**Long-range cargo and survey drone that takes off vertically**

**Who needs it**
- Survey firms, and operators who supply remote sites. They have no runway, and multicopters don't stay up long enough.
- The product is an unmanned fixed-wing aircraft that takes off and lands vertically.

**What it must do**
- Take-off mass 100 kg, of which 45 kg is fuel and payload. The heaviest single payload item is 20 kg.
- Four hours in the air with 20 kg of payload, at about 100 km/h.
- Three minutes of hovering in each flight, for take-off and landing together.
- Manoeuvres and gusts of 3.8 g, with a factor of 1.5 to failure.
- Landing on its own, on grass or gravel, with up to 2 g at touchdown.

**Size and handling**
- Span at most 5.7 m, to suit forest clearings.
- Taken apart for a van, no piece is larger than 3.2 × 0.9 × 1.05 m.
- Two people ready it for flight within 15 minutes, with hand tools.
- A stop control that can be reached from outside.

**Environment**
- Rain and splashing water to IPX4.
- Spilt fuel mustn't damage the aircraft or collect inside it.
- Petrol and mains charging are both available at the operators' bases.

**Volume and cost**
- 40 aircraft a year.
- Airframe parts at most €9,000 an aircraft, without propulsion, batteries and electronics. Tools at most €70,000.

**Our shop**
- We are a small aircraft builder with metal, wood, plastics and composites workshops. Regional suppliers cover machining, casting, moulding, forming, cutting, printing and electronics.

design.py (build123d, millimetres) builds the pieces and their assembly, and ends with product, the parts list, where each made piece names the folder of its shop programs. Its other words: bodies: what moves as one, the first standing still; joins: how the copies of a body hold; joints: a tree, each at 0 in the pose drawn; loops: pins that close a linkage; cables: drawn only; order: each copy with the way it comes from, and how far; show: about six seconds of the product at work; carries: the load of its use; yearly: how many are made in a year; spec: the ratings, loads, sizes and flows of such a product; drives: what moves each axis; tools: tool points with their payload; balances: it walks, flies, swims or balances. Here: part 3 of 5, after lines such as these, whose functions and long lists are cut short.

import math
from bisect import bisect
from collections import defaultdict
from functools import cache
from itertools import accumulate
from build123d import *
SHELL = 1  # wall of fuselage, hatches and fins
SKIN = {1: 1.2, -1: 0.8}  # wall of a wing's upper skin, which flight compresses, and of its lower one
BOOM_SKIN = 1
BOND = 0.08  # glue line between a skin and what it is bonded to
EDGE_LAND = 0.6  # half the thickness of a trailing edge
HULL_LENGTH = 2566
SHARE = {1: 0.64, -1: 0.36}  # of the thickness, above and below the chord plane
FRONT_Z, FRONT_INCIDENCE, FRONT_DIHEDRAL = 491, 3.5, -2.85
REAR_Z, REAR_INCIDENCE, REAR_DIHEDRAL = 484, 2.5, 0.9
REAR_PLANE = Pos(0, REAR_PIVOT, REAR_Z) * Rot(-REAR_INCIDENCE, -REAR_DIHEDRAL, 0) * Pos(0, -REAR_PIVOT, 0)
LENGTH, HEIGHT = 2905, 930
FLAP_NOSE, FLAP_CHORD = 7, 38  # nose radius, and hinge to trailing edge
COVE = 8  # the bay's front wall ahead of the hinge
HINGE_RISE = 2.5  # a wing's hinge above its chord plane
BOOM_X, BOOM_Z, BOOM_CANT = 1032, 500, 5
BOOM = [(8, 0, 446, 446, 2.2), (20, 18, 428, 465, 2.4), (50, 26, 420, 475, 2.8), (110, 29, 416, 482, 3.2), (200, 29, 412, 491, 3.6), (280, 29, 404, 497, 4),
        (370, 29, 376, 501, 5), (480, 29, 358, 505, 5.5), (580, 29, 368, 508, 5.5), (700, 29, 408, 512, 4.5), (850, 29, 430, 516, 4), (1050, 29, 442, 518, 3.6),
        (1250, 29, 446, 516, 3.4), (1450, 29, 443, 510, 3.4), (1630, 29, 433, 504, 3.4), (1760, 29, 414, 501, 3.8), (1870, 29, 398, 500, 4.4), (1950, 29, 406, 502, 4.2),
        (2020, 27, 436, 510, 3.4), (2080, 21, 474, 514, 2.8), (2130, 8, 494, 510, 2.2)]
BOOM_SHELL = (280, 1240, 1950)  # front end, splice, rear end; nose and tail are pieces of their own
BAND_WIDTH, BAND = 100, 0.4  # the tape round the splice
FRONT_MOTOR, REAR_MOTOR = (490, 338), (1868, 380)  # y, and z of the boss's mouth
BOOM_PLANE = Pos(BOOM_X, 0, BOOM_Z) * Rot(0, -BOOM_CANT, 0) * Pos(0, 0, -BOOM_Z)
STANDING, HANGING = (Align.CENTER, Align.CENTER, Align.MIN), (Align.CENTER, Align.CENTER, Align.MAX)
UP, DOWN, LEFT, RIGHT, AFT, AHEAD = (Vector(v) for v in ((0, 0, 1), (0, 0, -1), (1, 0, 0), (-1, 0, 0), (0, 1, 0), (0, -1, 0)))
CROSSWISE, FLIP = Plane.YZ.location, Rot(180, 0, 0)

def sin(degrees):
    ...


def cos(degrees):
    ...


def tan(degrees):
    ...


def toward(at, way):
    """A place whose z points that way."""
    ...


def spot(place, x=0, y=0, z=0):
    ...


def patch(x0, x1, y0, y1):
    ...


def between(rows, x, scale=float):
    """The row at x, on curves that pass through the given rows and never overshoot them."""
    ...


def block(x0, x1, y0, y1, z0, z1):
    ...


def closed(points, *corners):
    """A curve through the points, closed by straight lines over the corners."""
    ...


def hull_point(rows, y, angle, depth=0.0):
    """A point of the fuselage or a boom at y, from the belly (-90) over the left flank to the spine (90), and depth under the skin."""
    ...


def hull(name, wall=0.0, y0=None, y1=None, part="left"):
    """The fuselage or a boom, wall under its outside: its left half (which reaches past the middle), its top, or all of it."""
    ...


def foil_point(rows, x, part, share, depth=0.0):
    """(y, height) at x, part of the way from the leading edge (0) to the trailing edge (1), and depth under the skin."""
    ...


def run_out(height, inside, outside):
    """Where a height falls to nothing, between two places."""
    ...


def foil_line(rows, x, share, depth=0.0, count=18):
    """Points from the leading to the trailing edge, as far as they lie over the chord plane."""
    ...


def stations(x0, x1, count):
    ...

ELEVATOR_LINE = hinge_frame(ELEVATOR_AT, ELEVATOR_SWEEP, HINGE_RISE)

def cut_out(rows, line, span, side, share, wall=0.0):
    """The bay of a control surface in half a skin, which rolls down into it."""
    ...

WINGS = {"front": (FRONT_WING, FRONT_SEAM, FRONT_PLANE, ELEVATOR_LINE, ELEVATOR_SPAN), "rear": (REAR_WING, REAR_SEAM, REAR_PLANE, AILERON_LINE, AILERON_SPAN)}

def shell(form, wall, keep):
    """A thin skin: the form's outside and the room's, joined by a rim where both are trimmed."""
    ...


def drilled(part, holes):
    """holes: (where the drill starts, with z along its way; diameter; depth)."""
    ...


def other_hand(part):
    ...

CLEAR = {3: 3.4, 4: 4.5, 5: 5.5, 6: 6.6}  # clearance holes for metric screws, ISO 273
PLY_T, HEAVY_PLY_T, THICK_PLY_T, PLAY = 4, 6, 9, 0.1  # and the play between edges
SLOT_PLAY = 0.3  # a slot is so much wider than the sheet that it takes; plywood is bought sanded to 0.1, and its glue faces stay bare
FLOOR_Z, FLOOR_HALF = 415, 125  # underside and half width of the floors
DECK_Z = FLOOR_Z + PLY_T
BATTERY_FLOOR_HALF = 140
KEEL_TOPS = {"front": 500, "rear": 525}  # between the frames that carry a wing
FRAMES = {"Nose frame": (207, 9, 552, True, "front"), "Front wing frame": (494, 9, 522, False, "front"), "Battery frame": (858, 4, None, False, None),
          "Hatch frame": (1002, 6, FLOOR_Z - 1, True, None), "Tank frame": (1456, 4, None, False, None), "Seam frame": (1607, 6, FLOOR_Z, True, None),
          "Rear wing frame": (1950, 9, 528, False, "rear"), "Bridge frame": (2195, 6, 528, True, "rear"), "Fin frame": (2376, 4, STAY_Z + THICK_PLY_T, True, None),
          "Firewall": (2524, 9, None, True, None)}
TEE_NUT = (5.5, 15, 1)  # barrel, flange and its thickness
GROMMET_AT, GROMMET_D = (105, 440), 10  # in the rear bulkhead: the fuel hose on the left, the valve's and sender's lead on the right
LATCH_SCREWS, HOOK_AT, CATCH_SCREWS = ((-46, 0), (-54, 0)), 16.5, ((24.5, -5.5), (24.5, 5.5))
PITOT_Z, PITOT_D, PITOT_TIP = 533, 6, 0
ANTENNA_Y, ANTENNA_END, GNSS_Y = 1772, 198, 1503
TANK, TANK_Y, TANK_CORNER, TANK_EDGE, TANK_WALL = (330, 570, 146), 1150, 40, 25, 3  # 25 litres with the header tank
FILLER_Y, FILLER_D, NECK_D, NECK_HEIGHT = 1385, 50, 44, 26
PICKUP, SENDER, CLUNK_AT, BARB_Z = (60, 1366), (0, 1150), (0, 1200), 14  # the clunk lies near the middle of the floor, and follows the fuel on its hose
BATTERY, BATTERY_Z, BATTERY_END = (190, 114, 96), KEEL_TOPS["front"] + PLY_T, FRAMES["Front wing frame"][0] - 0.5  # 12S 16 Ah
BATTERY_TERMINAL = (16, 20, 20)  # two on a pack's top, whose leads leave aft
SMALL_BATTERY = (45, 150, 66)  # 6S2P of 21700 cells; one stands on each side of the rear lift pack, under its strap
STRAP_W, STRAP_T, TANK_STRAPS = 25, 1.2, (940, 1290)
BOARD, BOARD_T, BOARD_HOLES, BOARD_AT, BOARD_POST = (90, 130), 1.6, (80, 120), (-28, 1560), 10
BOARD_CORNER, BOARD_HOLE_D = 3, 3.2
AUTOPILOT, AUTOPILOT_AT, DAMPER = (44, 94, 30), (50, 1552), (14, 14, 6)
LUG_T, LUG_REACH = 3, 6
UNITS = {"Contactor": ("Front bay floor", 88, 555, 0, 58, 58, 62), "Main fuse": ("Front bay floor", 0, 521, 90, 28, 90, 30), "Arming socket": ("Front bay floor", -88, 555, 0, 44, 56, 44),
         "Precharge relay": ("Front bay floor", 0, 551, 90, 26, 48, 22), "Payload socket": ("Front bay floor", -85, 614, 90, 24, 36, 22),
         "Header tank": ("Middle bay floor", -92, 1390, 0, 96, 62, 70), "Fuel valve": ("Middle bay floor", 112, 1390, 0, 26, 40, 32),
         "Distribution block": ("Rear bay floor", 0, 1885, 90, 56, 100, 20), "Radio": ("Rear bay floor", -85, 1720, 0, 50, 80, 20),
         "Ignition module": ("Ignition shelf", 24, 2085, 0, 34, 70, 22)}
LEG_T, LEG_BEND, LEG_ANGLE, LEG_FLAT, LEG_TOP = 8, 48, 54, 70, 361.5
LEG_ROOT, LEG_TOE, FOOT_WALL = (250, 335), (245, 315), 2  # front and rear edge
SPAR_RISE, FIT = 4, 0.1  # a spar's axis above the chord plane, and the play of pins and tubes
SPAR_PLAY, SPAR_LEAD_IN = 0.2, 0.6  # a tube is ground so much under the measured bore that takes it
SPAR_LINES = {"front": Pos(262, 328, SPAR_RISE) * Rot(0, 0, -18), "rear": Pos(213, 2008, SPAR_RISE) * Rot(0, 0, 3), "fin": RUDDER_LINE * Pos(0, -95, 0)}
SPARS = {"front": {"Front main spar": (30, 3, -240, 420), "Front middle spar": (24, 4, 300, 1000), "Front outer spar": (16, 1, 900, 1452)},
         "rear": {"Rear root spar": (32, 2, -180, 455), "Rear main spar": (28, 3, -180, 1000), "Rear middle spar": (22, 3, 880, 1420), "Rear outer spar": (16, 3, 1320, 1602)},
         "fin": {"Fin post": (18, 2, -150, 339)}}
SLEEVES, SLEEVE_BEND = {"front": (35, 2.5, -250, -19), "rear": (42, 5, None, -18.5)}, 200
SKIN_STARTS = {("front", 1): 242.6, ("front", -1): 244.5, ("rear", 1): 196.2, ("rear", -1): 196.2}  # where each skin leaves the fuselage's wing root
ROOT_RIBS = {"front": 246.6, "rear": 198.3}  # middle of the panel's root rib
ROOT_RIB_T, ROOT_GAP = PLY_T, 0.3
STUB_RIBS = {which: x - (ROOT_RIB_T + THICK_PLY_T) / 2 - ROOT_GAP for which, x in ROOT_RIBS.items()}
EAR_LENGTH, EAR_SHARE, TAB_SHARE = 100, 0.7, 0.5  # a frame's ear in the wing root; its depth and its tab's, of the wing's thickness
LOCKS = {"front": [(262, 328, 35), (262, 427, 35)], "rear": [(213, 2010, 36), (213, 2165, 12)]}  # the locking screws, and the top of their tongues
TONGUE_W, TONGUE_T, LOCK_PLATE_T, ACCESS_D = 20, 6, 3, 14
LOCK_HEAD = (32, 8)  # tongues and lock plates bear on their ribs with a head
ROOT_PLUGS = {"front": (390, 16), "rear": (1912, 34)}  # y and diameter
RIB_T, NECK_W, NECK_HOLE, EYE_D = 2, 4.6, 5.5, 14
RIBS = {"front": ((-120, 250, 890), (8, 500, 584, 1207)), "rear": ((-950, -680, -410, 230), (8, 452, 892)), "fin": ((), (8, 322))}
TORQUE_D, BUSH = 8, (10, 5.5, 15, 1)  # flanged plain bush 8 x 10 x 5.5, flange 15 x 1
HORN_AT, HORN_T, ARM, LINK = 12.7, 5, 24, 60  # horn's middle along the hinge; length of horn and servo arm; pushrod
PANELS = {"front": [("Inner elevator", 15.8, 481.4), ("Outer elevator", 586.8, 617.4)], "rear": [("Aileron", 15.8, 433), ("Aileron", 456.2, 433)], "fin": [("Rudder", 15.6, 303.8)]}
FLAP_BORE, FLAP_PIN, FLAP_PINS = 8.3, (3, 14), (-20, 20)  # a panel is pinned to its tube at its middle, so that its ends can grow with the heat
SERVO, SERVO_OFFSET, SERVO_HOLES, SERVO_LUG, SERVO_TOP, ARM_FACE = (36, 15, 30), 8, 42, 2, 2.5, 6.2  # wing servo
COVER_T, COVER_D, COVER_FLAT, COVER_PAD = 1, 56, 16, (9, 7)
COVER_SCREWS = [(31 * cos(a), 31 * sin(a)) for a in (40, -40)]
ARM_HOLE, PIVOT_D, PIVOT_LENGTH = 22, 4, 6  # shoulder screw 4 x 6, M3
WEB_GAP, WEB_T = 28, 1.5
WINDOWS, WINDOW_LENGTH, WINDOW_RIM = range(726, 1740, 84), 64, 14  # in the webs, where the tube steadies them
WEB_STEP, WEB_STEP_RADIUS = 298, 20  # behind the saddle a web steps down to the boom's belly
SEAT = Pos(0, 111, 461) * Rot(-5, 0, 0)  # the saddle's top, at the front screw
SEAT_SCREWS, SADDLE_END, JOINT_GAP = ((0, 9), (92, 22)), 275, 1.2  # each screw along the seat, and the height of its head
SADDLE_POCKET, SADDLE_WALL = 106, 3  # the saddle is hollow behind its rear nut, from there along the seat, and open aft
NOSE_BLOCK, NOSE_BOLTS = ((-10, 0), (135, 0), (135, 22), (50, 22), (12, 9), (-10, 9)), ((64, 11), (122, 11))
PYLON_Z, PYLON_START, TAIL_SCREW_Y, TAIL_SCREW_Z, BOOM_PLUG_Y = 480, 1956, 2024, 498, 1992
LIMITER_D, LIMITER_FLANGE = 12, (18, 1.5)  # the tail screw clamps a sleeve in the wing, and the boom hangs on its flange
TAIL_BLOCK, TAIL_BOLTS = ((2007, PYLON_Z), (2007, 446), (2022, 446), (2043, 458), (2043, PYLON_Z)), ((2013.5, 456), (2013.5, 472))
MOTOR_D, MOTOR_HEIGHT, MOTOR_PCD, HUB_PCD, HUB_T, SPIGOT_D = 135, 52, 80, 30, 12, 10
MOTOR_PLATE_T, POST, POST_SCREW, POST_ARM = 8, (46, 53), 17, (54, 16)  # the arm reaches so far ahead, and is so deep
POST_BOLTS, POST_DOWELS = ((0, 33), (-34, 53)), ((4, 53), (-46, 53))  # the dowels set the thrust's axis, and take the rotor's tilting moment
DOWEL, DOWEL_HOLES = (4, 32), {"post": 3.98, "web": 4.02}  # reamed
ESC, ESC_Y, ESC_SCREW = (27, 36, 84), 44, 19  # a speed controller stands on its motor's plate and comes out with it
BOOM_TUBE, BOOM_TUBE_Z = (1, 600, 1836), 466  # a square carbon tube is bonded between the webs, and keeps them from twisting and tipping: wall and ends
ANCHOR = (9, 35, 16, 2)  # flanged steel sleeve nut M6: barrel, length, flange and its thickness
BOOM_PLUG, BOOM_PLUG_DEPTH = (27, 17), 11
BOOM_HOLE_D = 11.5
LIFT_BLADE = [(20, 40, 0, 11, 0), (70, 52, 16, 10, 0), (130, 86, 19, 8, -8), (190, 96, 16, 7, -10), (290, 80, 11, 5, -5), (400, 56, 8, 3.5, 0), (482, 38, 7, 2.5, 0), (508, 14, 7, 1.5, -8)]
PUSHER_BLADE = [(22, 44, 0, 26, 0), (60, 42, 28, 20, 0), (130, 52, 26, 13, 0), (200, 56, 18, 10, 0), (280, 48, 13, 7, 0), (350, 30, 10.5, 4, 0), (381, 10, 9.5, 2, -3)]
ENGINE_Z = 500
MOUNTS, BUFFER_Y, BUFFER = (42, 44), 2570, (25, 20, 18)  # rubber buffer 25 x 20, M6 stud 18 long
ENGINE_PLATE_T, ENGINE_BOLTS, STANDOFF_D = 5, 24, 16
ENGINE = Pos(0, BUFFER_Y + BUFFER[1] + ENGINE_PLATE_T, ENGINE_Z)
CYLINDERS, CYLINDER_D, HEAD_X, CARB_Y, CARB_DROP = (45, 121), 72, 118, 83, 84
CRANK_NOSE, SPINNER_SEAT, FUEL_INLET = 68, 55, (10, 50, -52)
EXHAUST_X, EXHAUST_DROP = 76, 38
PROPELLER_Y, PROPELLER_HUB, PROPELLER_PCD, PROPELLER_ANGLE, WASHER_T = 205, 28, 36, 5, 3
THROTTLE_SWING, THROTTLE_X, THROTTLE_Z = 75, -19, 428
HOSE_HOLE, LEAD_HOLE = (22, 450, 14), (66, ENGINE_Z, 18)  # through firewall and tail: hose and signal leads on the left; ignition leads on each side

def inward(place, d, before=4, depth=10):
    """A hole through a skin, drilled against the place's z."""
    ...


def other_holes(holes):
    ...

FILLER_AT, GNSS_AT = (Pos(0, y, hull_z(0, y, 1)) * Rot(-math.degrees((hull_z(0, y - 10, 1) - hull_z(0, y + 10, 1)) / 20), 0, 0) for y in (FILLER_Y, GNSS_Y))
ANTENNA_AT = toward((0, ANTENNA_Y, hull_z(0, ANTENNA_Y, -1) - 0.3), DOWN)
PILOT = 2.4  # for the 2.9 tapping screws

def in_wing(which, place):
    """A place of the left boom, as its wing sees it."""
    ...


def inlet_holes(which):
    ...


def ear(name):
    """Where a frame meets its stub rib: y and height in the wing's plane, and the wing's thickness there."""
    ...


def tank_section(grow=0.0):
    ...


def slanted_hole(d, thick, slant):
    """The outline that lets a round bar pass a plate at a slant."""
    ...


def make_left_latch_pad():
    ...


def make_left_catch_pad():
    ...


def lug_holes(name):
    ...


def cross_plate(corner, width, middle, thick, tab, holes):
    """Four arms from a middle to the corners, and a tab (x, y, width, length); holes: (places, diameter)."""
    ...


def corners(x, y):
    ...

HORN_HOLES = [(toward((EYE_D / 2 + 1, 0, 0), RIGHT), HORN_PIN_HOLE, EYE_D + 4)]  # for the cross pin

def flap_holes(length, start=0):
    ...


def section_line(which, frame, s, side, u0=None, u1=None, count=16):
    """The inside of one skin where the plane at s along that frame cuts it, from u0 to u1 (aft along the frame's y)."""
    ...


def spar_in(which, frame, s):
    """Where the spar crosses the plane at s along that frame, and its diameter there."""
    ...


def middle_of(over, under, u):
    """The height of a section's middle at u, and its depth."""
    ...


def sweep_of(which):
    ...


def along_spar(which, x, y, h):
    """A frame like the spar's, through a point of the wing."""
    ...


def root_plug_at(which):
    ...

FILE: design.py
def root_rib(which, stub):
    """The rib that closes the panel, or the fuselage's wing root. Spar, tongues and plug pass both at the spar's slant."""
    rows, x, slant = WINGS[which][0], (STUB_RIBS if stub else ROOT_RIBS)[which], sweep_of(which)
    thick = THICK_PLY_T if stub else ROOT_RIB_T
    crossing = lambda place: place.position.Y + (x - place.position.X) * tan(slant)
    lead, _, trail, _ = between(rows, x)
    skin = {side: SKIN[side] if SKIN_STARTS[which, side] < x + thick / 2 else SHELL for side in SHARE}  # the panel's or the fuselage's, whichever covers the rib's outer edge
    over, under = ([Vector(y, side * h) for y, h in (foil_point(rows, x + thick / 2, 0.03 + 0.8 * k / 20, share, skin[side] + BOND) for k in range(21))]
                   for side, share in SHARE.items())
    taken = [crossing(SPAR_LINES[which]), crossing(root_plug_at(which)), *(y for _, y, _ in LOCKS[which]), *(row[0] for row in FRAMES.values() if row[4] == which)]
    with BuildPart() as piece:
        with BuildSketch():
            with BuildLine():
                Spline(*over)
                Spline(*under)
                Line(over[0], under[0])
                Line(over[-1], under[-1])
            make_face()
            for place, d in ((SPAR_LINES[which], SLEEVES[which][0] if stub else max(SPARS[which].values())[0] - SPAR_PLAY), (root_plug_at(which), ROOT_PLUGS[which][1])):
                with Locations((crossing(place), place.position.Z)):
                    add(slanted_hole(d, thick, slant), mode=Mode.SUBTRACT)
            for lock in LOCKS[which]:
                y, half, top = crossing(along_spar(which, *lock)), (TONGUE_W / cos(slant) + thick * abs(tan(slant))) / 2 + PLAY, lock[2]
                add(patch(y - half, y + half, top - TONGUE_T - 2 * PLAY, top + (1.5 * PLAY if stub else PLAY / 2 + LOCK_PLATE_T)), mode=Mode.SUBTRACT)
            for name in (name for name, row in FRAMES.items() if row[4] == which and stub):
                y, rise, deep = ear(name)
                with Locations((y, rise)):
                    Rectangle(FRAMES[name][1] + SLOT_PLAY, round(TAB_SHARE * deep) + PLAY, rotation=FRONT_INCIDENCE if which == "front" else REAR_INCIDENCE, mode=Mode.SUBTRACT)
            for y in range(round(lead) + 65, round(trail) - 110, 20):
                rise, deep = middle_of(over, under, y)
                if min(abs(y - t) for t in taken) > deep / 2 + 12:
                    taken.append(y)
                    with Locations((y, rise)):
                        Circle(round(deep * 0.26), mode=Mode.SUBTRACT)
        extrude(amount=thick / 2, both=True)
    return piece.part


@cache
def make_front_root_rib():
    return root_rib("front", False)


@cache
def make_rear_root_rib():
    return root_rib("rear", False)


@cache
def make_front_stub_rib():
    return root_rib("front", True)


@cache
def make_rear_stub_rib():
    return root_rib("rear", True)


def across_rib(which, x, half):
    """Both ends of the line in which the wing's plane at x crosses a tongue or lock plate, whose origin is its screw."""
    slant = sweep_of(which)
    return [((x - LOCKS[which][0][0]) / cos(slant) + y * tan(slant), y) for y in (half, -half)]


def tongue(which):
    """Stands out of the fuselage, keeps the wing from turning, and takes its locking screw. Its head lies behind the stub rib."""
    face = STUB_RIBS[which] - THICK_PLY_T / 2
    with BuildPart() as piece:
        with BuildSketch():
            Polygon(*across_rib(which, face, LOCK_HEAD[0] / 2)[::-1], *across_rib(which, face - LOCK_HEAD[1], LOCK_HEAD[0] / 2), align=None)
            Polygon((0, -TONGUE_W / 2), (0, TONGUE_W / 2), *across_rib(which, face - 1, TONGUE_W / 2), align=None)
            Circle(TONGUE_W / 2)
            Circle(6 / 2, mode=Mode.SUBTRACT)  # M6
        extrude(amount=TONGUE_T / 2, both=True)
    return piece.part


@cache
def make_front_tongue():
    return tongue("front")


@cache
def make_rear_tongue():
    return tongue("rear")


def lock_plate(which):
    """Its tang lies in the root rib, and its shoulders keep the wing from sliding off."""
    inner, outer = (ROOT_RIBS[which] + k * ROOT_RIB_T / 2 for k in (-1, 1))
    with BuildPart() as plate:
        with BuildSketch():
            Polygon((0, -TONGUE_W / 2), (0, TONGUE_W / 2), *across_rib(which, inner, TONGUE_W / 2), align=None)
            Polygon((0, -LOCK_HEAD[0] / 2), (0, LOCK_HEAD[0] / 2), *across_rib(which, outer, LOCK_HEAD[0] / 2), align=None)
            Circle(TONGUE_W / 2)
            Circle(CLEAR[6] / 2, mode=Mode.SUBTRACT)
        extrude(amount=LOCK_PLATE_T / 2, both=True)
    return plate.part


@cache
def make_front_lock_plate():
    return lock_plate("front")


@cache
def make_rear_lock_plate():
    return lock_plate("rear")


def flap_outline():
    with BuildSketch() as outline:
        with BuildLine():
            lean = math.degrees(math.asin((FLAP_NOSE - EDGE_LAND) / FLAP_CHORD))
            nose = ThreePointArc((FLAP_NOSE * sin(lean), FLAP_NOSE * cos(lean)), (-FLAP_NOSE, 0), (FLAP_NOSE * sin(lean), -FLAP_NOSE * cos(lean)))
            Polyline(nose @ 0, (FLAP_CHORD, EDGE_LAND), (FLAP_CHORD, -EDGE_LAND), nose @ 1)
        make_face()
    return outline.sketch


def flap_voids():
    with BuildSketch() as voids:
        Circle(FLAP_BORE / 2)
        Polygon((6, -5), (28, -1.3), (28, 1.3), (6, 5), align=None)
    return voids.sketch


def flap(length):
    with BuildPart() as panel:
        with BuildSketch():
            add(flap_outline())
            add(flap_voids(), mode=Mode.SUBTRACT)
        extrude(amount=length)
    return drilled(panel.part, flap_holes(length))


@cache
def make_inner_elevator():
    return flap(PANELS["front"][0][2])


@cache
def make_outer_elevator():
    return flap(PANELS["front"][1][2])


@cache
def make_aileron():
    return flap(PANELS["rear"][0][2])


@cache
def make_rudder():
    return flap(PANELS["fin"][0][2])


@cache
def make_horn():
    with BuildPart() as horn:
        with BuildSketch():
            Circle(EYE_D / 2)
            with Locations((0, -ARM)):
                Circle(4.5)
            Polygon((-6, 0), (-4.5, -ARM), (4.5, -ARM), (6, 0), align=None)
            Circle((TORQUE_D + FIT) / 2, mode=Mode.SUBTRACT)
            with Locations((0, -ARM)):
                Circle(3 / 2, mode=Mode.SUBTRACT)  # M3
        extrude(amount=HORN_T / 2, both=True)
    return drilled(horn.part, HORN_HOLES)


@cache
def make_servo_cover():
    """Its straight side leaves a slot for the servo's arm."""
    with BuildPart() as cover:
        with BuildSketch():
            Circle(COVER_D / 2)
            add(patch(-COVER_D, -COVER_FLAT, -COVER_D, COVER_D), mode=Mode.SUBTRACT)
            with Locations(*COVER_SCREWS):
                Circle(5.5)
                Circle(CLEAR[3] / 2, mode=Mode.SUBTRACT)
        extrude(amount=COVER_T)
    return cover.part


@cache
def make_cover_pad():
    with BuildPart() as pad:
        Cylinder(COVER_PAD[0] / 2, COVER_PAD[1], align=HANGING)
        Hole(PILOT / 2)
    return pad.part


# ---------------------------------------------------------------- where the booms meet the wings
def wing_block(which, frame, s0, s1, u0, u1):
    """A block that fills the wing between two sections, bored for the spar."""
    wires = []
    for s in (s0, s1):
        over, under = ([spot(frame, s, p.X, p.Y) for p in section_line(which, frame, s, side, u0, u1, 8)] for side in (1, -1))
        wires.append(Wire([Edge.make_spline(over), Edge.make_line(over[-1], under[-1]), Edge.make_spline(under[::-1]), Edge.make_line(under[0], over[0])]))
    with BuildPart() as piece:
        add(Solid.make_loft(wires, ruled=True))
        with Locations(SPAR_LINES[which] * CROSSWISE):
            Cylinder(spar_in(which, frame, s0)[1] / 2, 3000, mode=Mode.SUBTRACT)
    return piece.part


ANCHORS = [SEAT * Pos(0, y) for y, _ in SEAT_SCREWS]


def anchor_holes(place):
    """An anchor nut goes in from below, and its flange bears under what it passes."""
    barrel, length, flange, lip = ANCHOR
    return [inward(place, barrel + FIT, 1, length + 1), inward(place * Pos(0, 0, lip - length), flange + 0.5, 0, 20)]


@cache
def make_left_front_hard_point():
    end = RIBS["front"][1][2] - RIB_T / 2 - BOND
    return drilled(wing_block("front", ELEVATOR_LINE, 540, end, spar_in("front", ELEVATOR_LINE, end)[0].X - 19, -34), anchor_holes(in_wing("front", ANCHORS[0])))


@cache
def make_left_rear_hard_point():
    flange, lip = LIMITER_FLANGE
    seat = in_wing("rear", Pos(0, TAIL_SCREW_Y, TAIL_SCREW_Z - lip))
    return drilled(wing_block("rear", Pos(BOOM_X, TAIL_SCREW_Y), -22, 22, -13, 45), [(seat, flange + 0.5, 40), inward(seat, LIMITER_D, 1, 30)])


def wing_slice(which, side):
    """One side of the wing's outside near the boom, a glue line larger, as the boom sees it."""
    rows, _, plane, *_ = WINGS[which]
    wires = []
    for x in range(BOOM_X - 60, BOOM_X + 61, 30):
        points = [Vector(x, y, side * h) for y, h in foil_line(rows, x, SHARE[side], -BOND)]
        wires.append(closed(points, Vector(x, points[-1].Y, -6 * side), Vector(x, points[0].Y, -6 * side)))
    return Solid.make_loft(wires).moved(BOOM_PLANE.inverse() * plane)


def under_seat(end):
    with BuildPart() as room:
        add(block(-60, 60, -200, 300, -100, 0).moved(SEAT))
        add(block(-60, 60, -100, end, 300, 600), mode=Mode.INTERSECT)
    return room.part


@cache
def make_left_saddle():
    """Lies on the front wing, reaches down behind the elevator's hinge, and lets its torque tube through."""
    rows, _, plane, line, span = WINGS["front"]
    back = BOOM_PLANE.inverse() * plane
    with BuildPart(mode=Mode.PRIVATE) as wing:
        add(wing_slice("front", 1))
        add(cut_out(rows, line, span, 1, SHARE[1], -BOND).moved(back), mode=Mode.SUBTRACT)
    with BuildPart(mode=Mode.PRIVATE) as pocket:
        add(hull("boom", SADDLE_WALL, spot(SEAT, 0, SADDLE_POCKET - 12).Y, SADDLE_END + 10, "all"))
        add(block(-60, 60, SADDLE_POCKET, 300, -100, -SADDLE_WALL).moved(SEAT), mode=Mode.INTERSECT)
    with BuildPart() as saddle:
        add(hull("boom", 0.0, None, BOOM_SHELL[0] + 10, "all"))
        add(under_seat(SADDLE_END), mode=Mode.INTERSECT)
        add(block(300, 800, -200, TORQUE_D / 2 + 1.5, -80, 0.5 - HINGE_RISE).moved(back * line), mode=Mode.SUBTRACT)
        add(block(300, 800, -COVE - 4, TORQUE_D / 2 + 1.5, -10, TORQUE_D / 2 + 1.5).moved(back * line), mode=Mode.SUBTRACT)
        add(wing.part, mode=Mode.SUBTRACT)
        add(pocket.part, mode=Mode.SUBTRACT)
    return drilled(saddle.part, [inward(ANCHORS[0], ANCHOR[0] + 0.3, 1, 20), *anchor_holes(ANCHORS[1])])


@cache
def make_left_pylon():
    """Lies under the rear wing, and gives the boom's tail a flat seat."""
    with BuildPart() as pylon:
        add(hull("boom", 0.0, PYLON_START - 30, None, "all"))
        add(block(-60, 60, PYLON_START, 2200, PYLON_Z, 600), mode=Mode.INTERSECT)
        add(block(900, 1200, 1900, 2300, -0.5, 60).moved(BOOM_PLANE.inverse() * REAR_PLANE), mode=Mode.SUBTRACT)
        add(wing_slice("rear", -1), mode=Mode.SUBTRACT)
        with BuildSketch(Plane((0, BOOM_PLUG_Y, PYLON_Z))):
            SlotOverall(*(size + 2 * PLAY for size in BOOM_PLUG))
        extrude(amount=26, mode=Mode.SUBTRACT)
    return drilled(pylon.part, [(Pos(0, TAIL_SCREW_Y, PYLON_Z - 1), LIMITER_D, 20)])


@cache
def make_right_front_hard_point():
    return other_hand(make_left_front_hard_point())


@cache
def make_right_rear_hard_point():
    return other_hand(make_left_rear_hard_point())


@cache
def make_right_saddle():
    return other_hand(make_left_saddle())


@cache
def make_right_pylon():
    return other_hand(make_left_pylon())


@cache
def make_right_latch_pad():
    return other_hand(make_left_latch_pad())


@cache
def make_right_catch_pad():
    return other_hand(make_left_catch_pad())


# ---------------------------------------------------------------- booms
def boom_z(y, up, depth=BOOM_SKIN + 2 * BOND):
    """Where a web's outer face meets the boom's skin."""
    return hull_point(BOOM, y, up * run_out(lambda a: hull_point(BOOM, y, up * a, depth).X - 0.1 - WEB_GAP / 2 - WEB_T, 0, 90), depth).Z


def boom_bolts():
    """y and z of the bolts that tie both webs to what lies between them."""
    return [*(tuple(spot(SEAT, 0, y, z))[1:] for y, z in NOSE_BOLTS), *TAIL_BOLTS, *at_posts(POST_BOLTS)]


def at_posts(places):
    return [(y + ahead, z + up) for y, z in (FRONT_MOTOR, REAR_MOTOR) for ahead, up in places]


@cache
def make_boom_web():
    front, end = spot(SEAT, 0, NOSE_BOLTS[0][0] - 10, 0.3), TAIL_BLOCK[-1][0]
    over, under = ([(y, boom_z(y, up)) for y in stations(y0, y1, 110)] for y0, y1, up in ((front.Y, PYLON_START - 4, 1), (WEB_STEP, end, -1)))
    with BuildPart() as web:
        with BuildSketch():
            with BuildLine():
                Spline(*over)
                Spline(*under)
                Line(over[0], (front.Y, front.Z))
                FilletPolyline((front.Y, front.Z), (WEB_STEP, front.Z - (WEB_STEP - front.Y) * tan(5)), under[0], radius=WEB_STEP_RADIUS)
                Polyline(over[-1], (over[-1][0], PYLON_Z), (end, PYLON_Z), under[-1])
            make_face()
            with Locations(*boom_bolts()):
                Circle(CLEAR[4] / 2, mode=Mode.SUBTRACT)
            with Locations(*at_posts(POST_DOWELS)):
                Circle(DOWEL_HOLES["web"] / 2, mode=Mode.SUBTRACT)
            for y in WINDOWS:
                high, low = min(boom_z(y + k, 1) for k in (-30, 30)), max(boom_z(y + k, -1) for k in (-30, 30))
                with Locations((y, (high + low) / 2)):
                    RectangleRounded(WINDOW_LENGTH, round(high - low) - 2 * WINDOW_RIM, WINDOW_RIM, mode=Mode.SUBTRACT)
        extrude(amount=WEB_T / 2, both=True)
    return web.part


@cache
def make_boom_tube():
    wall, start, end = BOOM_TUBE
    with BuildPart() as piece:
        with BuildSketch():
            RectangleRounded(WEB_GAP - 2 * BOND, WEB_GAP - 2 * BOND, 2 * wall)
            RectangleRounded(WEB_GAP - 2 * wall, WEB_GAP - 2 * wall, wall, mode=Mode.SUBTRACT)
        extrude(amount=end - start)
    return piece.part


def block_outline(corners, bolts, inside=(), radius=0):
    """The side of a block between the webs, in y and z; the inside corners are rounded for the cutter."""
    with BuildSketch() as side:
        Polygon(*corners, align=None)
        if inside:
            fillet([side.vertices().sort_by_distance(corner)[0] for corner in inside], radius)
        with Locations(*bolts):
            Circle(CLEAR[4] / 2, mode=Mode.SUBTRACT)
    return side.sketch


def web_block(outline, holes):
    with BuildPart() as piece:
        extrude(outline, WEB_GAP / 2, both=True)
    return drilled(piece.part, holes)


NOSE_BLOCK_HOLES = [(toward((y, z, 0), AHEAD), CLEAR[6], z + 4) for y, z in SEAT_SCREWS]
TAIL_BLOCK_HOLES = [(toward((TAIL_SCREW_Y, PYLON_Z, 0), AHEAD), 8, 40)]  # M8
POST_HOLES = [*((toward((k * POST_SCREW, MOTOR_PLATE_T + POST[1], 0), AHEAD), CLEAR[6], POST[1] + 4) for k in (1, -1)),
              *((toward((y, z, WEB_GAP / 2), DOWN), DOWEL_HOLES["post"], WEB_GAP + 5) for y, z in POST_DOWELS)]


def nose_block_outline():
    return block_outline(NOSE_BLOCK, NOSE_BOLTS, [NOSE_BLOCK[4]], 20)


def tail_block_outline():
    return block_outline(TAIL_BLOCK, TAIL_BOLTS)


def motor_post_outline():
    half, foot, top, arch = POST[0] / 2, MOTOR_PLATE_T, MOTOR_PLATE_T + POST[1], POST_BOLTS[0][1] - 7
    arm = [(-POST_ARM[0], top), (-POST_ARM[0], top - POST_ARM[1]), (-half, top - POST_ARM[1])]
    outline = [(-half, foot), (-11, foot), (-11, arch), (11, arch), (11, foot), (half, foot), (half, top), *arm]
    return block_outline(outline, POST_BOLTS, [*outline[2:4], arm[-1]], 8)


@cache
def make_nose_block():
    return web_block(nose_block_outline(), NOSE_BLOCK_HOLES)


@cache
def make_tail_block():
    return web_block(tail_block_outline(), TAIL_BLOCK_HOLES)


@cache
def make_motor_post():
    return web_block(motor_post_outline(), POST_HOLES)


MOTOR_BOLTS = corners(MOTOR_PCD / 2 * cos(45), MOTOR_PCD / 2 * sin(45))
ESC_SCREWS = [(k * ESC_SCREW, ESC_Y) for k in (1, -1)]


@cache
def make_motor_plate():
    """Tapped M6 for the post, and M4 for the speed controller."""
    return cross_plate(MOTOR_BOLTS[0], 18, (WEB_GAP + 8, POST[0] + 6), MOTOR_PLATE_T, (0, ESC_Y - 10, 2 * ESC_SCREW + 14, 34),
                       [(MOTOR_BOLTS, CLEAR[6]), ([(0, POST_SCREW), (0, -POST_SCREW)], 6), (ESC_SCREWS, 4), ([(0, 0)], 14)])


def clamp_plate(d, circle, count, hole):
    with BuildPart() as plate:
        with BuildSketch():
            Circle(d / 2)
            Circle((SPIGOT_D + 0.2) / 2, mode=Mode.SUBTRACT)
            with PolarLocations(circle / 2, count, 180 / count):
                Circle(hole / 2, mode=Mode.SUBTRACT)
        extrude(amount=WASHER_T)
    return plate.part


@cache
def make_rotor_clamp():
    return clamp_plate(46, HUB_PCD, 4, CLEAR[4])


@cache
def make_propeller_washer():
    return clamp_plate(62, PROPELLER_PCD, 6, CLEAR[5])


@cache
def make_boom_nose():
    with BuildPart(mode=Mode.PRIVATE) as room:
        add(hull("boom", BOOM_SKIN, None, BOOM_SHELL[0] + 12, "all"))
        add(block(-60, 60, SADDLE_END + JOINT_GAP - 5, SADDLE_END + JOINT_GAP + BOOM_SKIN, 300, spot(SEAT, 0, 168).Z - 0.5), mode=Mode.SUBTRACT)
    with BuildPart() as nose:
        add(hull("boom", 0.0, None, BOOM_SHELL[0] + 10, "all"))
        add(block(-60, 60, 0, BOOM_SHELL[0], 300, 600), mode=Mode.INTERSECT)
        add(under_seat(SADDLE_END + JOINT_GAP), mode=Mode.SUBTRACT)
        add(room.part, mode=Mode.SUBTRACT)
    return drilled(nose.part, [(SEAT * Pos(0, y, 10), BOOM_HOLE_D, 40) for y, _ in SEAT_SCREWS])


@cache
def make_boom_tail():
    step = PYLON_START - JOINT_GAP
    with BuildPart(mode=Mode.PRIVATE) as room:
        add(hull("boom", BOOM_SKIN, BOOM_SHELL[2] - 14, BOOM[-1][0] - 20, "all"))
        add(block(-60, 60, step - BOOM_SKIN, step + 5, PYLON_Z + 0.3, 600), mode=Mode.SUBTRACT)
    with BuildPart() as tail:
        add(hull("boom", 0.0, PYLON_START - 30, None, "all"))
        add(block(-60, 60, BOOM_SHELL[2], 2200, 300, 600), mode=Mode.INTERSECT)
        add(block(-60, 60, step, 2200, PYLON_Z, 600), mode=Mode.SUBTRACT)
        add(room.part, mode=Mode.SUBTRACT)
    return drilled(tail.part, inlet_holes("rear") + other_holes(inlet_holes("rear")))


@cache
def make_power_board():
    with BuildPart() as board:
        with BuildSketch():
            RectangleRounded(*BOARD, BOARD_CORNER)
            with GridLocations(*BOARD_HOLES, 2, 2):
                Circle(BOARD_HOLE_D / 2, mode=Mode.SUBTRACT)
        extrude(amount=BOARD_T)
    return board.part


# ---------------------------------------------------------------- bought units
def turned(*profile):
    """A body of revolution about z, from (radius, z) corners."""
    with BuildPart() as part:
        with BuildSketch(Plane.XZ):
            Polygon(*profile, align=None)
        revolve(axis=Axis.Z)
    return part.part


BASE_T, BEARING_6002, BEARING_SEATS = 10, (15, 32, 9), (-12, -39)  # inside the lift motor


@cache
def make_motor_stator():
    """Base, bearing tube and the laminated stator with 36 teeth; z = 0 is the mounting face."""
    r, seat = MOTOR_D / 2, BEARING_6002[1] / 2
    with BuildPart() as stator:
        add(turned((seat - 2, 0), (r - 1, 0), (r, -1), (r, -BASE_T), (20, -BASE_T), (20, -22), (46, -22), (46, -28), (20, -28), (20, -39), (seat, -39), (seat, -30), (seat - 2, -30),
                   (seat - 2, -12), (seat, -12), (seat, -3), (seat - 2, -3)))
        with BuildSketch(Plane.XY.offset(-35)):
            Circle(47)
            Circle(43, mode=Mode.SUBTRACT)
            with PolarLocations(53.5, 36):
                Rectangle(14, 4)
        extrude(amount=20)
        with PolarLocations(58, 12, 15):  # vents
            Hole(5, BASE_T)
        with Locations(*MOTOR_BOLTS):
            Hole(6 / 2, BASE_T)
    return stator.part


@cache
def make_motor_winding():
    with BuildPart() as winding:
        for z in (-15, -38):  # the coils' heads, at both ends of the teeth
            with BuildSketch(Plane.XY.offset(z)):
                Circle(58)
                Circle(48, mode=Mode.SUBTRACT)
            extrude(amount=3)
        with Locations((0, 0, -25)), PolarLocations(53, 36, 5):
            Box(9, 4, 20)
    return winding.part


@cache
def make_motor_bell():
    """Magnet ring, spoked end, shaft with its retainer, and the rotor's seat."""
    r, shaft = MOTOR_D / 2, BEARING_6002[0] / 2 - 0.02
    with BuildPart() as bell:
        add(turned((0, -1), (9.5, -1), (9.5, -2.9), (shaft, -2.9), (shaft, -39.1), (9.5, -39.1), (9.5, -41), (61.5, -41), (61.5, -BASE_T - 1), (r, -BASE_T - 1), (r, -43), (r - 4, -46),
                   (28, -47), (26, -MOTOR_HEIGHT), (SPIGOT_D / 2, -MOTOR_HEIGHT), (SPIGOT_D / 2, -MOTOR_HEIGHT - HUB_T - 2), (0, -MOTOR_HEIGHT - HUB_T - 2)))
        with Locations((0, 0, -40)), PolarLocations(45, 8):
            Cylinder(12, 9, align=HANGING, mode=Mode.SUBTRACT)
        with Locations((0, 0, -MOTOR_HEIGHT)), PolarLocations(HUB_PCD / 2, 4, 45):
            Cylinder(4 / 2, 11, align=STANDING, mode=Mode.SUBTRACT)
    return bell.part


@cache
def make_motor_bearing():
    bore, outside, width = BEARING_6002
    return turned((bore / 2, 0), (outside / 2, 0), (outside / 2, width), (bore / 2, width))


def propeller(rows, hub_d, hub_t, circle, count, hole):
    """Two blades that screw toward +z when they turn right-handed about it; the hub lies from z = 0 down."""
    wires = []
    for r in stations(rows[0][0], rows[-1][0], 16):
        chord, pitch, thick, lead = between(rows, r)
        ring = [Vector(chord / 2 * cos(a) + lead, thick / 2 * sin(a) * (1 + 0.3 * cos(a))).rotate(Axis.Z, pitch) for a in range(0, 360, 30)]
        wires.append(Wire([Edge.make_spline([Vector(r, p.X, p.Y - hub_t / 2) for p in ring], periodic=True, parameters=list(range(13)))]))
    with BuildPart() as piece:
        Cylinder(hub_d / 2, hub_t, align=HANGING)
        with PolarLocations(0, 2):
            add(Solid.make_loft(wires))
        Hole((SPIGOT_D + FIT) / 2)
        with PolarLocations(circle / 2, count, 180 / count):
            Hole(hole / 2)
    return piece.part


@cache
def make_ccw_rotor():
    return propeller(LIFT_BLADE, 62, HUB_T, HUB_PCD, 4, 4.3)


@cache
def make_cw_rotor():
    return other_hand(make_ccw_rotor())


@cache
def make_pusher_propeller():
    """Turns anticlockwise as seen from behind."""
    return other_hand(propeller(PUSHER_BLADE, 66, PROPELLER_HUB, PROPELLER_PCD, 6, 5.3))


SPINNER_LENGTH = LENGTH - ENGINE.position.Y - PROPELLER_Y - PROPELLER_HUB - WASHER_T


@cache
def make_spinner():
    with BuildPart() as spinner:
        with BuildSketch(Plane.XZ):
            with BuildLine():
                cone = ThreePointArc((31, 0), (23, 42), (5.5, SPINNER_LENGTH))
                room = ThreePointArc((29.5, 0), (24, 32), (17, 48))
                Polyline(cone @ 1, (4.6, SPINNER_LENGTH), (4.6, SPINNER_SEAT), (2.75, SPINNER_SEAT), (2.75, 48), room @ 1)
                Line(cone @ 0, room @ 0)
            make_face()
        revolve(axis=Axis.Z)
    return spinner.part


@cache
def make_crankcase():
    """With its four finned cylinders and the carburettor; y = 0 is the mounting face."""
    fins = [corner for x in range(44, HEAD_X - 12, 7) for corner in ((24, x), (CYLINDER_D / 2, x), (CYLINDER_D / 2, x + 2.5), (24, x + 2.5))]
    cylinder = turned((0, 20), (27, 20), (27, 40), (24, 40), *fins, (24, HEAD_X - 12), (33, HEAD_X - 12), (31, HEAD_X - 4), (20, HEAD_X), (0, HEAD_X))
    with BuildPart() as case:
        with BuildSketch(Plane.XZ):
            RectangleRounded(2 * ENGINE_BOLTS + 16, 2 * ENGINE_BOLTS + 16, 8)
        extrude(amount=-10)
        with Locations(Rot(-90, 0, 0)):
            add(turned((0, 5), (28, 5), (34, 16), (34, 156), (24, 170), (20, PROPELLER_Y - 13), (0, PROPELLER_Y - 13)))
        with Locations(*(toward((0, y, 0), way) for y in CYLINDERS for way in (LEFT, RIGHT))):
            add(cylinder)
        with Locations(*((x, y, 0) for y in CYLINDERS for x in (EXHAUST_X, -EXHAUST_X))):
            Cylinder(14, EXHAUST_DROP, align=HANGING)
        add(block(-20, 20, CARB_Y - 34, CARB_Y + 34, -20, -42))  # reed block
        add(block(-15, 15, CARB_Y - 19, CARB_Y + 19, -42, -CARB_DROP))
        with Locations(toward(FUEL_INLET, AFT)):
            Cylinder(2.5, 16, align=STANDING)
        with Locations(toward((0, CARB_Y, THROTTLE_Z - ENGINE_Z), LEFT)):
            Hole(6.1 / 2, 20)
        with Locations(toward((0, PROPELLER_Y - 13, 0), AFT)):
            Hole(20.1 / 2, 150)
        with Locations(*(toward((x, 0, z), AHEAD) for x, z in corners(ENGINE_BOLTS, ENGINE_BOLTS))):
            Hole(6 / 2, 10)
    return case.part


@cache
def make_crankshaft():
    """Along z, with the propeller's seat at z = 0."""
    with BuildPart() as crank:
        add(turned((0, -160), (10, -160), (10, -12.9), (18, -12.9), (27, -10), (27, 0), (SPIGOT_D / 2, 0), (SPIGOT_D / 2, CRANK_NOSE), (0, CRANK_NOSE)))
        with PolarLocations(PROPELLER_PCD / 2, 6, 30):
            Hole(5 / 2, 12)
        with Locations((0, 0, CRANK_NOSE)):
            Hole(5 / 2, 16)
    return crank.part


@cache
def make_throttle_lever():
    """With the butterfly's spindle; z = 0 is the lever's outer face."""
    with BuildPart() as lever:
        with BuildSketch():
            SlotCenterPoint((0, -ARM / 2), (0, 0), 9)
            with Locations((0, -ARM)):
                Circle(3 / 2, mode=Mode.SUBTRACT)
        extrude(amount=-3.9)
        Cylinder(3, 34.1, align=HANGING)
        with Locations((0, 0, -34.1)):
            Cylinder(4.5, 2, align=HANGING)
    return lever.part


@cache
def make_intake():
    return turned((11, 0), (14, 0), (14, 8), (19, 16), (18, 17), (11, 9))


@cache
def make_plug_cap():
    return turned((0, 0), (9, 0), (9, 16), (7, 22), (0, 22))


@cache
def make_silencer():
    """Hangs on the exhaust ports of one bank; its origin lies under the bank's middle."""
    half = (CYLINDERS[1] - CYLINDERS[0]) / 2
    with BuildPart() as silencer:
        with Locations(Pos(0, 0, -44) * Rot(-90, 0, 0)):
            add(turned((0, -62), (21, -62), (25, -57), (25, 57), (21, 62), (0, 62)))
        with GridLocations(0, 2 * half, 1, 2):
            Cylinder(12, 30, align=HANGING)
        with Locations(Pos(0, 42, -50) * Rot(25, 0, 0)):
            Cylinder(9, 55, align=HANGING)
            with Locations((0, 0, -20)):
                Cylinder(8, 35, align=HANGING, mode=Mode.SUBTRACT)
    return silencer.part


@cache
def make_buffer():
    d, height, stud = BUFFER
    return turned((0, -stud), (3, -stud), (3, 0), (d / 2, 0), (d / 2, height), (3, height), (3, height - 6), (0, height - 6))

@cache
def make_servo_case():
    """z = 0 is the seat of its lugs; the output is on the z axis."""
    with BuildPart() as case:
        with Locations((SERVO_OFFSET, 0, SERVO_TOP)):
            Box(*SERVO, align=HANGING)
        fillet(case.edges().filter_by(Axis.Z), 1.5)
        with BuildSketch():
            with Locations((SERVO_OFFSET, 0)):
                RectangleRounded(SERVO_HOLES + 6, SERVO[1] - 3, 2)
                with GridLocations(SERVO_HOLES, 0, 2, 1):
                    Circle(3.2 / 2, mode=Mode.SUBTRACT)
        extrude(amount=SERVO_LUG)
        with Locations((0, 0, SERVO_TOP)):
            Hole(6.1 / 2, 10)
    return case.part


@cache
def make_servo_arm():
    with BuildPart() as arm:
        with BuildSketch(Plane.XY.offset(ARM_FACE)):
            SlotCenterPoint((0, -ARM / 2), (0, 0), 8)
            with Locations((0, -ARM)):
                Circle(3 / 2, mode=Mode.SUBTRACT)
        extrude(amount=SERVO_TOP + 0.1 - ARM_FACE)
        with Locations((0, 0, ARM_FACE)):
            Cylinder(3, ARM_FACE - SERVO_TOP + 9.9, align=HANGING)
    return arm.part


def pushrod(length):
    """A threaded rod with an eye at each end."""
    with BuildPart() as rod:
        with Locations(Pos(0, 0, 0) * Rot(0, 90, 0)):
            add(turned((0, 3), (2.7, 3), (2.4, 16), (1.5, 16), (1.5, length - 16), (2.4, length - 16), (2.7, length - 3), (0, length - 3)))
        with Locations((0, 0), (length, 0)):
            Cylinder(4.5, PIVOT_LENGTH - 0.3)
            Hole((PIVOT_D + 0.05) / 2)
    return rod.part


@cache
def make_pushrod():
    return pushrod(LINK)


@cache
def make_pivot_screw():
    with BuildPart() as screw:
        add(turned((0, -3.5), (1.5, -3.5), (1.5, 0), (PIVOT_D / 2, 0), (PIVOT_D / 2, PIVOT_LENGTH), (3.5, PIVOT_LENGTH), (3.5, PIVOT_LENGTH + 3), (0, PIVOT_LENGTH + 3)))
        with BuildSketch(Plane.XY.offset(PIVOT_LENGTH + 3)):
            RegularPolygon(1, 6, major_radius=False)
        extrude(amount=-1.8, mode=Mode.SUBTRACT)
    return screw.part


@cache
def make_hinge_bush():
    outside, length, flange, lip = BUSH
    tight = (outside + 0.04) / 2  # pressed into a reamed H7 hole
    return turned(((TORQUE_D + FIT) / 2, lip - length), (tight - 0.3, lip - length), (tight, lip - length + 0.5), (tight, 0), (flange / 2, 0), (flange / 2, lip), ((TORQUE_D + FIT) / 2, lip))


@cache
def make_pin(d, length):
    return turned((0, 0), (d / 2, 0), (d / 2, length), (0, length))  # ISO 2338


@cache
def make_anchor_nut():
    """z = 0 is the end of its barrel."""
    barrel, length, flange, lip = ANCHOR
    return turned((3, 0), (barrel / 2 - 0.5, 0), (barrel / 2, -0.5), (barrel / 2, lip - length), (flange / 2, lip - length), (flange / 2, -length), (3, -length))


@cache
def make_tee_nut():
    """z = 0 is the face that it bears on."""
    barrel, flange, lip = TEE_NUT
    return turned((2, -lip), (flange / 2, -lip), (flange / 2, 0), (barrel / 2, 0), (barrel / 2, PLY_T - 0.2), (2, PLY_T - 0.2))


@cache
def make_speed_controller():
    with BuildPart() as case:
        Box(*ESC, align=STANDING)
        with Locations((0, 0, ESC[2] / 2 - 3)), Locations(UPRIGHT), GridLocations(ESC[0], 4, 2, 16):  # fins, along the air's way
            Box(14, 2.8, ESC[1], mode=Mode.SUBTRACT)
        with BuildSketch():
            SlotCenterToCenter(2 * ESC_SCREW, 10)
            with GridLocations(2 * ESC_SCREW, 0, 2, 1):
                Circle(CLEAR[4] / 2, mode=Mode.SUBTRACT)
        extrude(amount=LUG_T)
    return case.part


def root_socket(d):
    with BuildPart() as socket:
        add(turned((0, -24), (d / 2, -24), (d / 2, 0), (d / 2 - 1.5, 0), (d / 2 - 2, -0.5), (d / 2 - 2, -10), (0, -10)))
        add(block(-1, 1, d / 2 - 3.5, d / 2 - 1.5, -10, -1))  # key
    return socket.part


def root_plug(d):
    with BuildPart() as plug:
        add(turned((0, -9), (d / 2 - 2.6, -9), (d / 2 - 2.1, -8.5), (d / 2 - 2.1, 0), (d / 2, 0), (d / 2, 22), (0, 22)))
        add(block(-1.1, 1.1, d / 2 - 3.6, d / 2, -9, 0), mode=Mode.SUBTRACT)
    return plug.part


@cache
def make_signal_socket():
    return root_socket(ROOT_PLUGS["front"][1])


@cache
def make_signal_plug():
    return root_plug(ROOT_PLUGS["front"][1])


@cache
def make_power_socket():
    return root_socket(ROOT_PLUGS["rear"][1])


@cache
def make_power_plug():
    return root_plug(ROOT_PLUGS["rear"][1])


@cache
def make_boom_socket():
    """An angled socket in the rear wing; z = 0 is the pylon's seat."""
    with BuildPart() as socket:
        with BuildSketch():
            SlotOverall(*BOOM_PLUG)
        extrude(amount=18)
        add(block(-BOOM_PLUG[0] / 2, BOOM_PLUG[0] / 2, -8, 14, 17, 31))
        with BuildSketch():
            SlotOverall(*(size - 2.4 for size in BOOM_PLUG))
        extrude(amount=BOOM_PLUG_DEPTH + 0.5, mode=Mode.SUBTRACT)
    return socket.part


@cache
def make_boom_plug():
    with BuildPart() as plug:
        add(block(-WEB_GAP / 2 + BOND, WEB_GAP / 2 - BOND, -14, 14, -34, 0))
        with BuildSketch():
            SlotOverall(*(size - 3 for size in BOOM_PLUG))
        extrude(amount=BOOM_PLUG_DEPTH)
        chamfer(plug.edges().group_by(Axis.Z)[-1], 0.8)
    return plug.part


@cache
def make_limiter():
    r, length, (flange, lip) = (LIMITER_D - FIT) / 2, TAIL_SCREW_Z - PYLON_Z, LIMITER_FLANGE
    return turned((4.2, 0), (r - 0.5, 0), (r, 0.5), (r, length - lip), (flange / 2, length - lip), (flange / 2, length), (4.2, length))


def cable_bush(d):
    """A rubber sleeve from the firewall's front face out through the tail."""
    length = HULL_LENGTH + 2 - FRAMES["Firewall"][0]
    return turned((d / 2 - 1.5, -2), (d / 2 + 3, -2), (d / 2 + 3, 0), (d / 2, 0), (d / 2, length - 1), (d / 2 - 0.5, length), (d / 2 - 1.5, length))


@cache
def make_hose_bush():
    return cable_bush(HOSE_HOLE[2])


@cache
def make_lead_bush():
    return cable_bush(LEAD_HOLE[2])


@cache
def make_boom_band():
    """Tape round the splice of a boom's skins."""
    y0, y1 = BOOM_SHELL[1] - BAND_WIDTH / 2, BOOM_SHELL[1] + BAND_WIDTH / 2
    return drilled(shell(lambda t: hull("boom", t - BAND, y0 - 10 - t, y1 + 10 + t, "all"), BAND - 0.02, block(-60, 60, y0, y1, 300, 600)), [])


@cache
def make_foot():
    with BuildPart() as foot:
        with BuildSketch(Plane.XZ):
            with Locations((FOOT_WALL, LEG_T / 2)):
                RectangleRounded(20, LEG_T + 2 * FOOT_WALL, FOOT_WALL, align=(Align.MAX, Align.CENTER))
            add(patch(-30, 0, 0, LEG_T), mode=Mode.SUBTRACT)
        extrude(amount=(LEG_TOE[1] - LEG_TOE[0]) / 2, both=True)
    return foot.part


@cache
def make_latch_base():
    with BuildPart() as base:
        with BuildSketch():
            with Locations((-28, 0)):
                RectangleRounded(62, 11, 2)
            with Locations(*LATCH_SCREWS):
                Circle(3.4 / 2, mode=Mode.SUBTRACT)
        extrude(amount=1)
        add(block(-7, 1, -5.3, 5.3, 1, 7))
        with Locations(toward((-3, 0, 7), AFT)):
            Cylinder(4, 10.6)
            Cylinder(1.5, 14.5)  # the rivet
    return base.part


@cache
def make_latch_lever():
    """Shut, with the bail's pivot past dead centre."""
    with BuildPart() as lever:
        with BuildSketch(Plane.XZ):
            Polygon((2, 2.5), (2, 12.5), (-34, 12.5), (-41, 15), (-41, 14), (-30, 10), (-13, 2.5), align=None)
            with Locations((-3, 7)):
                Circle(1.55, mode=Mode.SUBTRACT)
            with Locations((-9, 5)):
                Circle(1.3, mode=Mode.SUBTRACT)
        extrude(amount=6.5, both=True)
        add(block(-34, 3, -5.5, 5.5, 0, 11.5), mode=Mode.SUBTRACT)
    return lever.part


@cache
def make_latch_bail():
    with BuildPart() as bail:
        with BuildLine():
            path = FilletPolyline((-9, 5.5, 5), (-9, 9.5, 5), (HOOK_AT + 1.25, 9.5, 5), (HOOK_AT + 1.25, -9.5, 5), (-9, -9.5, 5), (-9, -5.5, 5), radius=2.5)
        with BuildSketch(Plane(path @ 0, z_dir=path % 0)):
            Circle(1.25)
        sweep(path=path)
    return bail.part


@cache
def make_catch_plate():
    with BuildPart() as catch:
        with BuildSketch():
            with Locations((HOOK_AT + 5.5, 0)):
                RectangleRounded(13, 20, 1.5)
            with Locations(*CATCH_SCREWS):
                Circle(3.4 / 2, mode=Mode.SUBTRACT)
        extrude(amount=1)
        with BuildSketch(Plane.XZ):
            with Locations((HOOK_AT, 0)):
                Polygon((-1, 0), (0, 0), (0, 6.5), (2, 8.5), (1.3, 9.2), (-1, 6.9), align=None)
        extrude(amount=5, both=True)
    return catch.part


@cache
def make_pitot_tube():
    end = sum(FRAMES["Nose frame"][:2]) + 12 - PITOT_TIP
    return turned((0.8, 0), (1.8, 0), ((PITOT_D - FIT) / 2, 6), ((PITOT_D - FIT) / 2, end), (0.8, end))


@cache
def make_gnss_antenna():
    return turned((0, -10), (5.95, -10), (5.95, 0), (27, 0), (28, 2), (28, 9), (25, 14), (16, 17), (6, 18), (0, 18))


@cache
def make_rod_antenna():
    end = ANTENNA_AT.position.Z - ANTENNA_END
    return turned((0, -12), (3.95, -12), (3.95, 0), (6, 0), (6, 12), (4, 14), (4, 34), (6.5, 38), (5.5, end - 3), (3.5, end), (0, end))


@cache
def make_stop_button():
    return turned((0, -30), (7.95, -30), (7.95, 0), (10, 0), (10, 2), (6.5, 2), (6.5, 6), (5.5, 6.5), (0, 6.5))


@cache
def make_filler():
    """With its vented cap shut. It stands on its hose, so that the deck lifts off over it."""
    r = NECK_D / 2
    with BuildPart() as filler:
        add(turned((0, 5), (r - 1, 5), (r, 4), (r, -32), (r + 0.6, -33), (r - 1, -36), (r - 2.5, -36), (r - 2.5, -6), (0, -6)))
        with Locations((0, 0, 5)):
            Box(26, 4, 3, mode=Mode.SUBTRACT)
    return filler.part


@cache
def make_filler_grommet():
    """z = 0 is the middle of the deck, which lies between its lips."""
    bore, r, half = NECK_D / 2 - 0.2, FILLER_D / 2, (SHELL + 1.5) / 2
    return turned((bore, -half - 2), (r + 4, -half - 2), (r + 4, -half), (r, -half), (r, half), (r + 4, half), (r + 4, half + 2), (bore, half + 2))


@cache
def make_bulkhead_grommet():
    """z = 0 is the face that its flange lies on."""
    r = GROMMET_D / 2 + 0.15
    return turned((3, -PLY_T - 1), (r - 0.6, -PLY_T - 1), (r, -PLY_T), (r, 0), (r + 2.5, 0), (r + 2.5, 2), (3, 2))


@cache
def make_filler_hose():
    length = FILLER_AT.position.Z - 11 - DECK_Z - TANK[2]
    return turned((NECK_D / 2 - 0.6, 4), (NECK_D / 2 + 4, 4), (NECK_D / 2 + 4, length), (NECK_D / 2 - 0.6, length))


@cache
def make_hose_clip():
    with BuildPart() as clip:
        add(turned((NECK_D / 2 + 3.9, 0), (NECK_D / 2 + 4.6, 0), (NECK_D / 2 + 4.6, 9), (NECK_D / 2 + 3.9, 9)))
        with Locations(toward((0, NECK_D / 2 + 8.3, 4.5), LEFT)):  # the worm
            Cylinder(4, 20)
    return clip.part


@cache
def make_tank_bush():
    """Its lips lie on both faces of the tank's wall; the pickup squeezes its waist by a fifth."""
    return turned((3.7, 2), (9, 2), (9, 0), (6.25, 0), (6.25, -TANK_WALL), (7, -TANK_WALL), (5.8, -TANK_WALL - 3), (3.7, -TANK_WALL - 3))


@cache
def make_fuel_pickup():
    """A barbed elbow; the clunk's hose hangs on its lower end."""
    with BuildPart() as pickup:
        add(turned((0, BARB_Z + 5), (6, BARB_Z + 5), (6, 2), (4, 2), (4, -6), (4.5, -6), (2.5, -10), (2.5, -24), (0, -24)))
        with Locations(toward((0, 0, BARB_Z), AFT)):
            Cylinder(2.5, 18, align=STANDING)
    return pickup.part


@cache
def make_clunk():
    """A brass weight in a felt filter, along z."""
    return turned((0, 0), (7, 0), (8, 2), (8, 18), (2.5, 20), (2.5, 26), (0, 26))


@cache
def make_level_sender():
    low = 2 * TANK_WALL - TANK[2]
    return turned((0, 6), (11, 6), (11, 2), (4, 2), (4, -6), (4.5, -6), (3.6, -10), (3.6, low), (0, low))


def rounded_box(width, length, height, radius=4):
    with BuildPart() as box:
        Box(width, length, height, align=STANDING)
        fillet(box.edges().filter_by(Axis.Y), radius)
    return box.part


def battery_terminal(k):
    return Vector(k * 35, BATTERY[1] / 2 - 10, BATTERY[2] + BATTERY_TERMINAL[2] / 2 - 1)


@cache
def make_lift_battery():
    with BuildPart() as battery:
        add(rounded_box(*BATTERY, 6))
        with Locations(*(battery_terminal(k) for k in (1, -1))):
            Box(*BATTERY_TERMINAL, align=(Align.CENTER, Align.MAX, Align.CENTER))
    return battery.part


@cache
def make_avionics_battery():
    return rounded_box(*SMALL_BATTERY)


@cache
def make_autopilot():
    with BuildPart() as autopilot:
        add(rounded_box(*AUTOPILOT[:2], 14, 2))
        Box(38, 38, AUTOPILOT[2], align=STANDING)  # the heated inertial unit
        chamfer(autopilot.edges().group_by(Axis.Z)[-1], 2)
    return autopilot.part


@cache
def make_damper():
    return rounded_box(*DAMPER, 1)


@cache
def make_airspeed_sensor():
    return rounded_box(20, 26, 12, 2)


def lugged_unit(name, studs=(), round_body=False):
    """A case with a lug at each end, and terminals on its top."""
    *_, width, length, height = UNITS[name]
    with BuildPart() as unit:
        add(turned((0, 0), (width / 2, 0), (width / 2, height - 3), (width / 2 - 3, height), (0, height)) if round_body else rounded_box(width, length, height, 2))
        with BuildSketch():
            SlotCenterToCenter(length + 2 * LUG_REACH, 12, rotation=90)
            with Locations(*lug_holes(name)):
                Circle(4.5 / 2, mode=Mode.SUBTRACT)
        extrude(amount=LUG_T)
        for x, y in studs:
            with Locations((x, y, height)):
                Cylinder(6, STUD_HEIGHT, align=STANDING)
    return unit.part


STUD_HEIGHT = 8
STUDS = {"Contactor": [(0, -14), (0, 14)], "Main fuse": [(0, -24), (0, 24)], "Distribution block": [(x, y) for x in (-14, 14) for y in (-36, 0, 36)]}


@cache
def make_contactor():
    return lugged_unit("Contactor", STUDS["Contactor"], True)


@cache
def make_main_fuse():
    return lugged_unit("Main fuse", STUDS["Main fuse"])


@cache
def make_distribution_block():
    return lugged_unit("Distribution block", STUDS["Distribution block"])


@cache
def make_precharge_relay():
    return lugged_unit("Precharge relay")


@cache
def make_header_tank():
    return lugged_unit("Header tank")


@cache
def make_fuel_valve():
    return lugged_unit("Fuel valve")


@cache
def make_payload_socket():
    with BuildPart() as socket:
        add(lugged_unit("Payload socket"))
        with Locations((0, 0, UNITS["Payload socket"][6])):
            Hole(8, 12)
    return socket.part


@cache
def make_terminal_boot():
    """Stretched by 7 % over its stud."""
    return turned((5.6, 0), (8, 0), (8, STUD_HEIGHT + 1), (7, STUD_HEIGHT + 3), (5.6, STUD_HEIGHT + 3))


@cache
def make_radio():
    return lugged_unit("Radio")


@cache
def make_ignition_module():
    return lugged_unit("Ignition module")


@cache
def make_arming_socket():
    with BuildPart() as socket:
        add(lugged_unit("Arming socket"))
        with Locations((0, 0, UNITS["Arming socket"][6])):
            Box(20, 42, 20, align=HANGING, mode=Mode.SUBTRACT)
    return socket.part


@cache
def make_arming_plug():
    with BuildPart() as plug:
        with Locations((0, 0, -20)):
            Box(19.9, 41.9, 34, align=STANDING)
        with Locations(Pos(0, 0, 22) * Rot(0, 90, 0)):
            Torus(12, 3)
    return plug.part


def strap(*held):
    """A band round the outlines that it holds, in x and z, with its buckle on top."""
    with BuildSketch() as inner:
        with BuildLine():
            points = sorted({(round(p.X, 2), round(p.Y, 2)) for shape in held for e in shape.edges() for p in (e @ (k / 8) for k in range(9))})
            halves = []
            for run in (points, points[::-1]):  # the band takes the shortest way round
                half = []
                for p in run:
                    while len(half) > 1 and (half[-1][0] - half[-2][0]) * (p[1] - half[-2][1]) - (half[-1][1] - half[-2][1]) * (p[0] - half[-2][0]) <= 0.01:
                        half.pop()
                    half.append(p)
                halves += half[:-1]
            Polyline(*halves, close=True)
        make_face()
    with BuildPart() as band:
        with BuildSketch():
            offset(inner.sketch, STRAP_T, kind=Kind.INTERSECTION)
            add(inner.sketch, mode=Mode.SUBTRACT)
        extrude(amount=STRAP_W / 2, both=True)
        with Locations((0, max(y for _, y in points) + STRAP_T + 3)):
            Box(30, 6, STRAP_W + 6)
    return band.part


def pack_section(width, height, radius):
    with BuildSketch() as section:
        with Locations((0, BATTERY_Z + height / 2)):
            RectangleRounded(width, height, radius)
    return section.sketch


@cache
def make_tank_strap():
    return strap(tank_section(), patch(-FLOOR_HALF, FLOOR_HALF, FLOOR_Z, DECK_Z))


def battery_strap(*beside):
    return strap(pack_section(BATTERY[0], BATTERY[2], 6), *beside, patch(-BATTERY_FLOOR_HALF, BATTERY_FLOOR_HALF, KEEL_TOPS["front"], BATTERY_Z))


@cache
def make_front_battery_strap():
    return battery_strap()
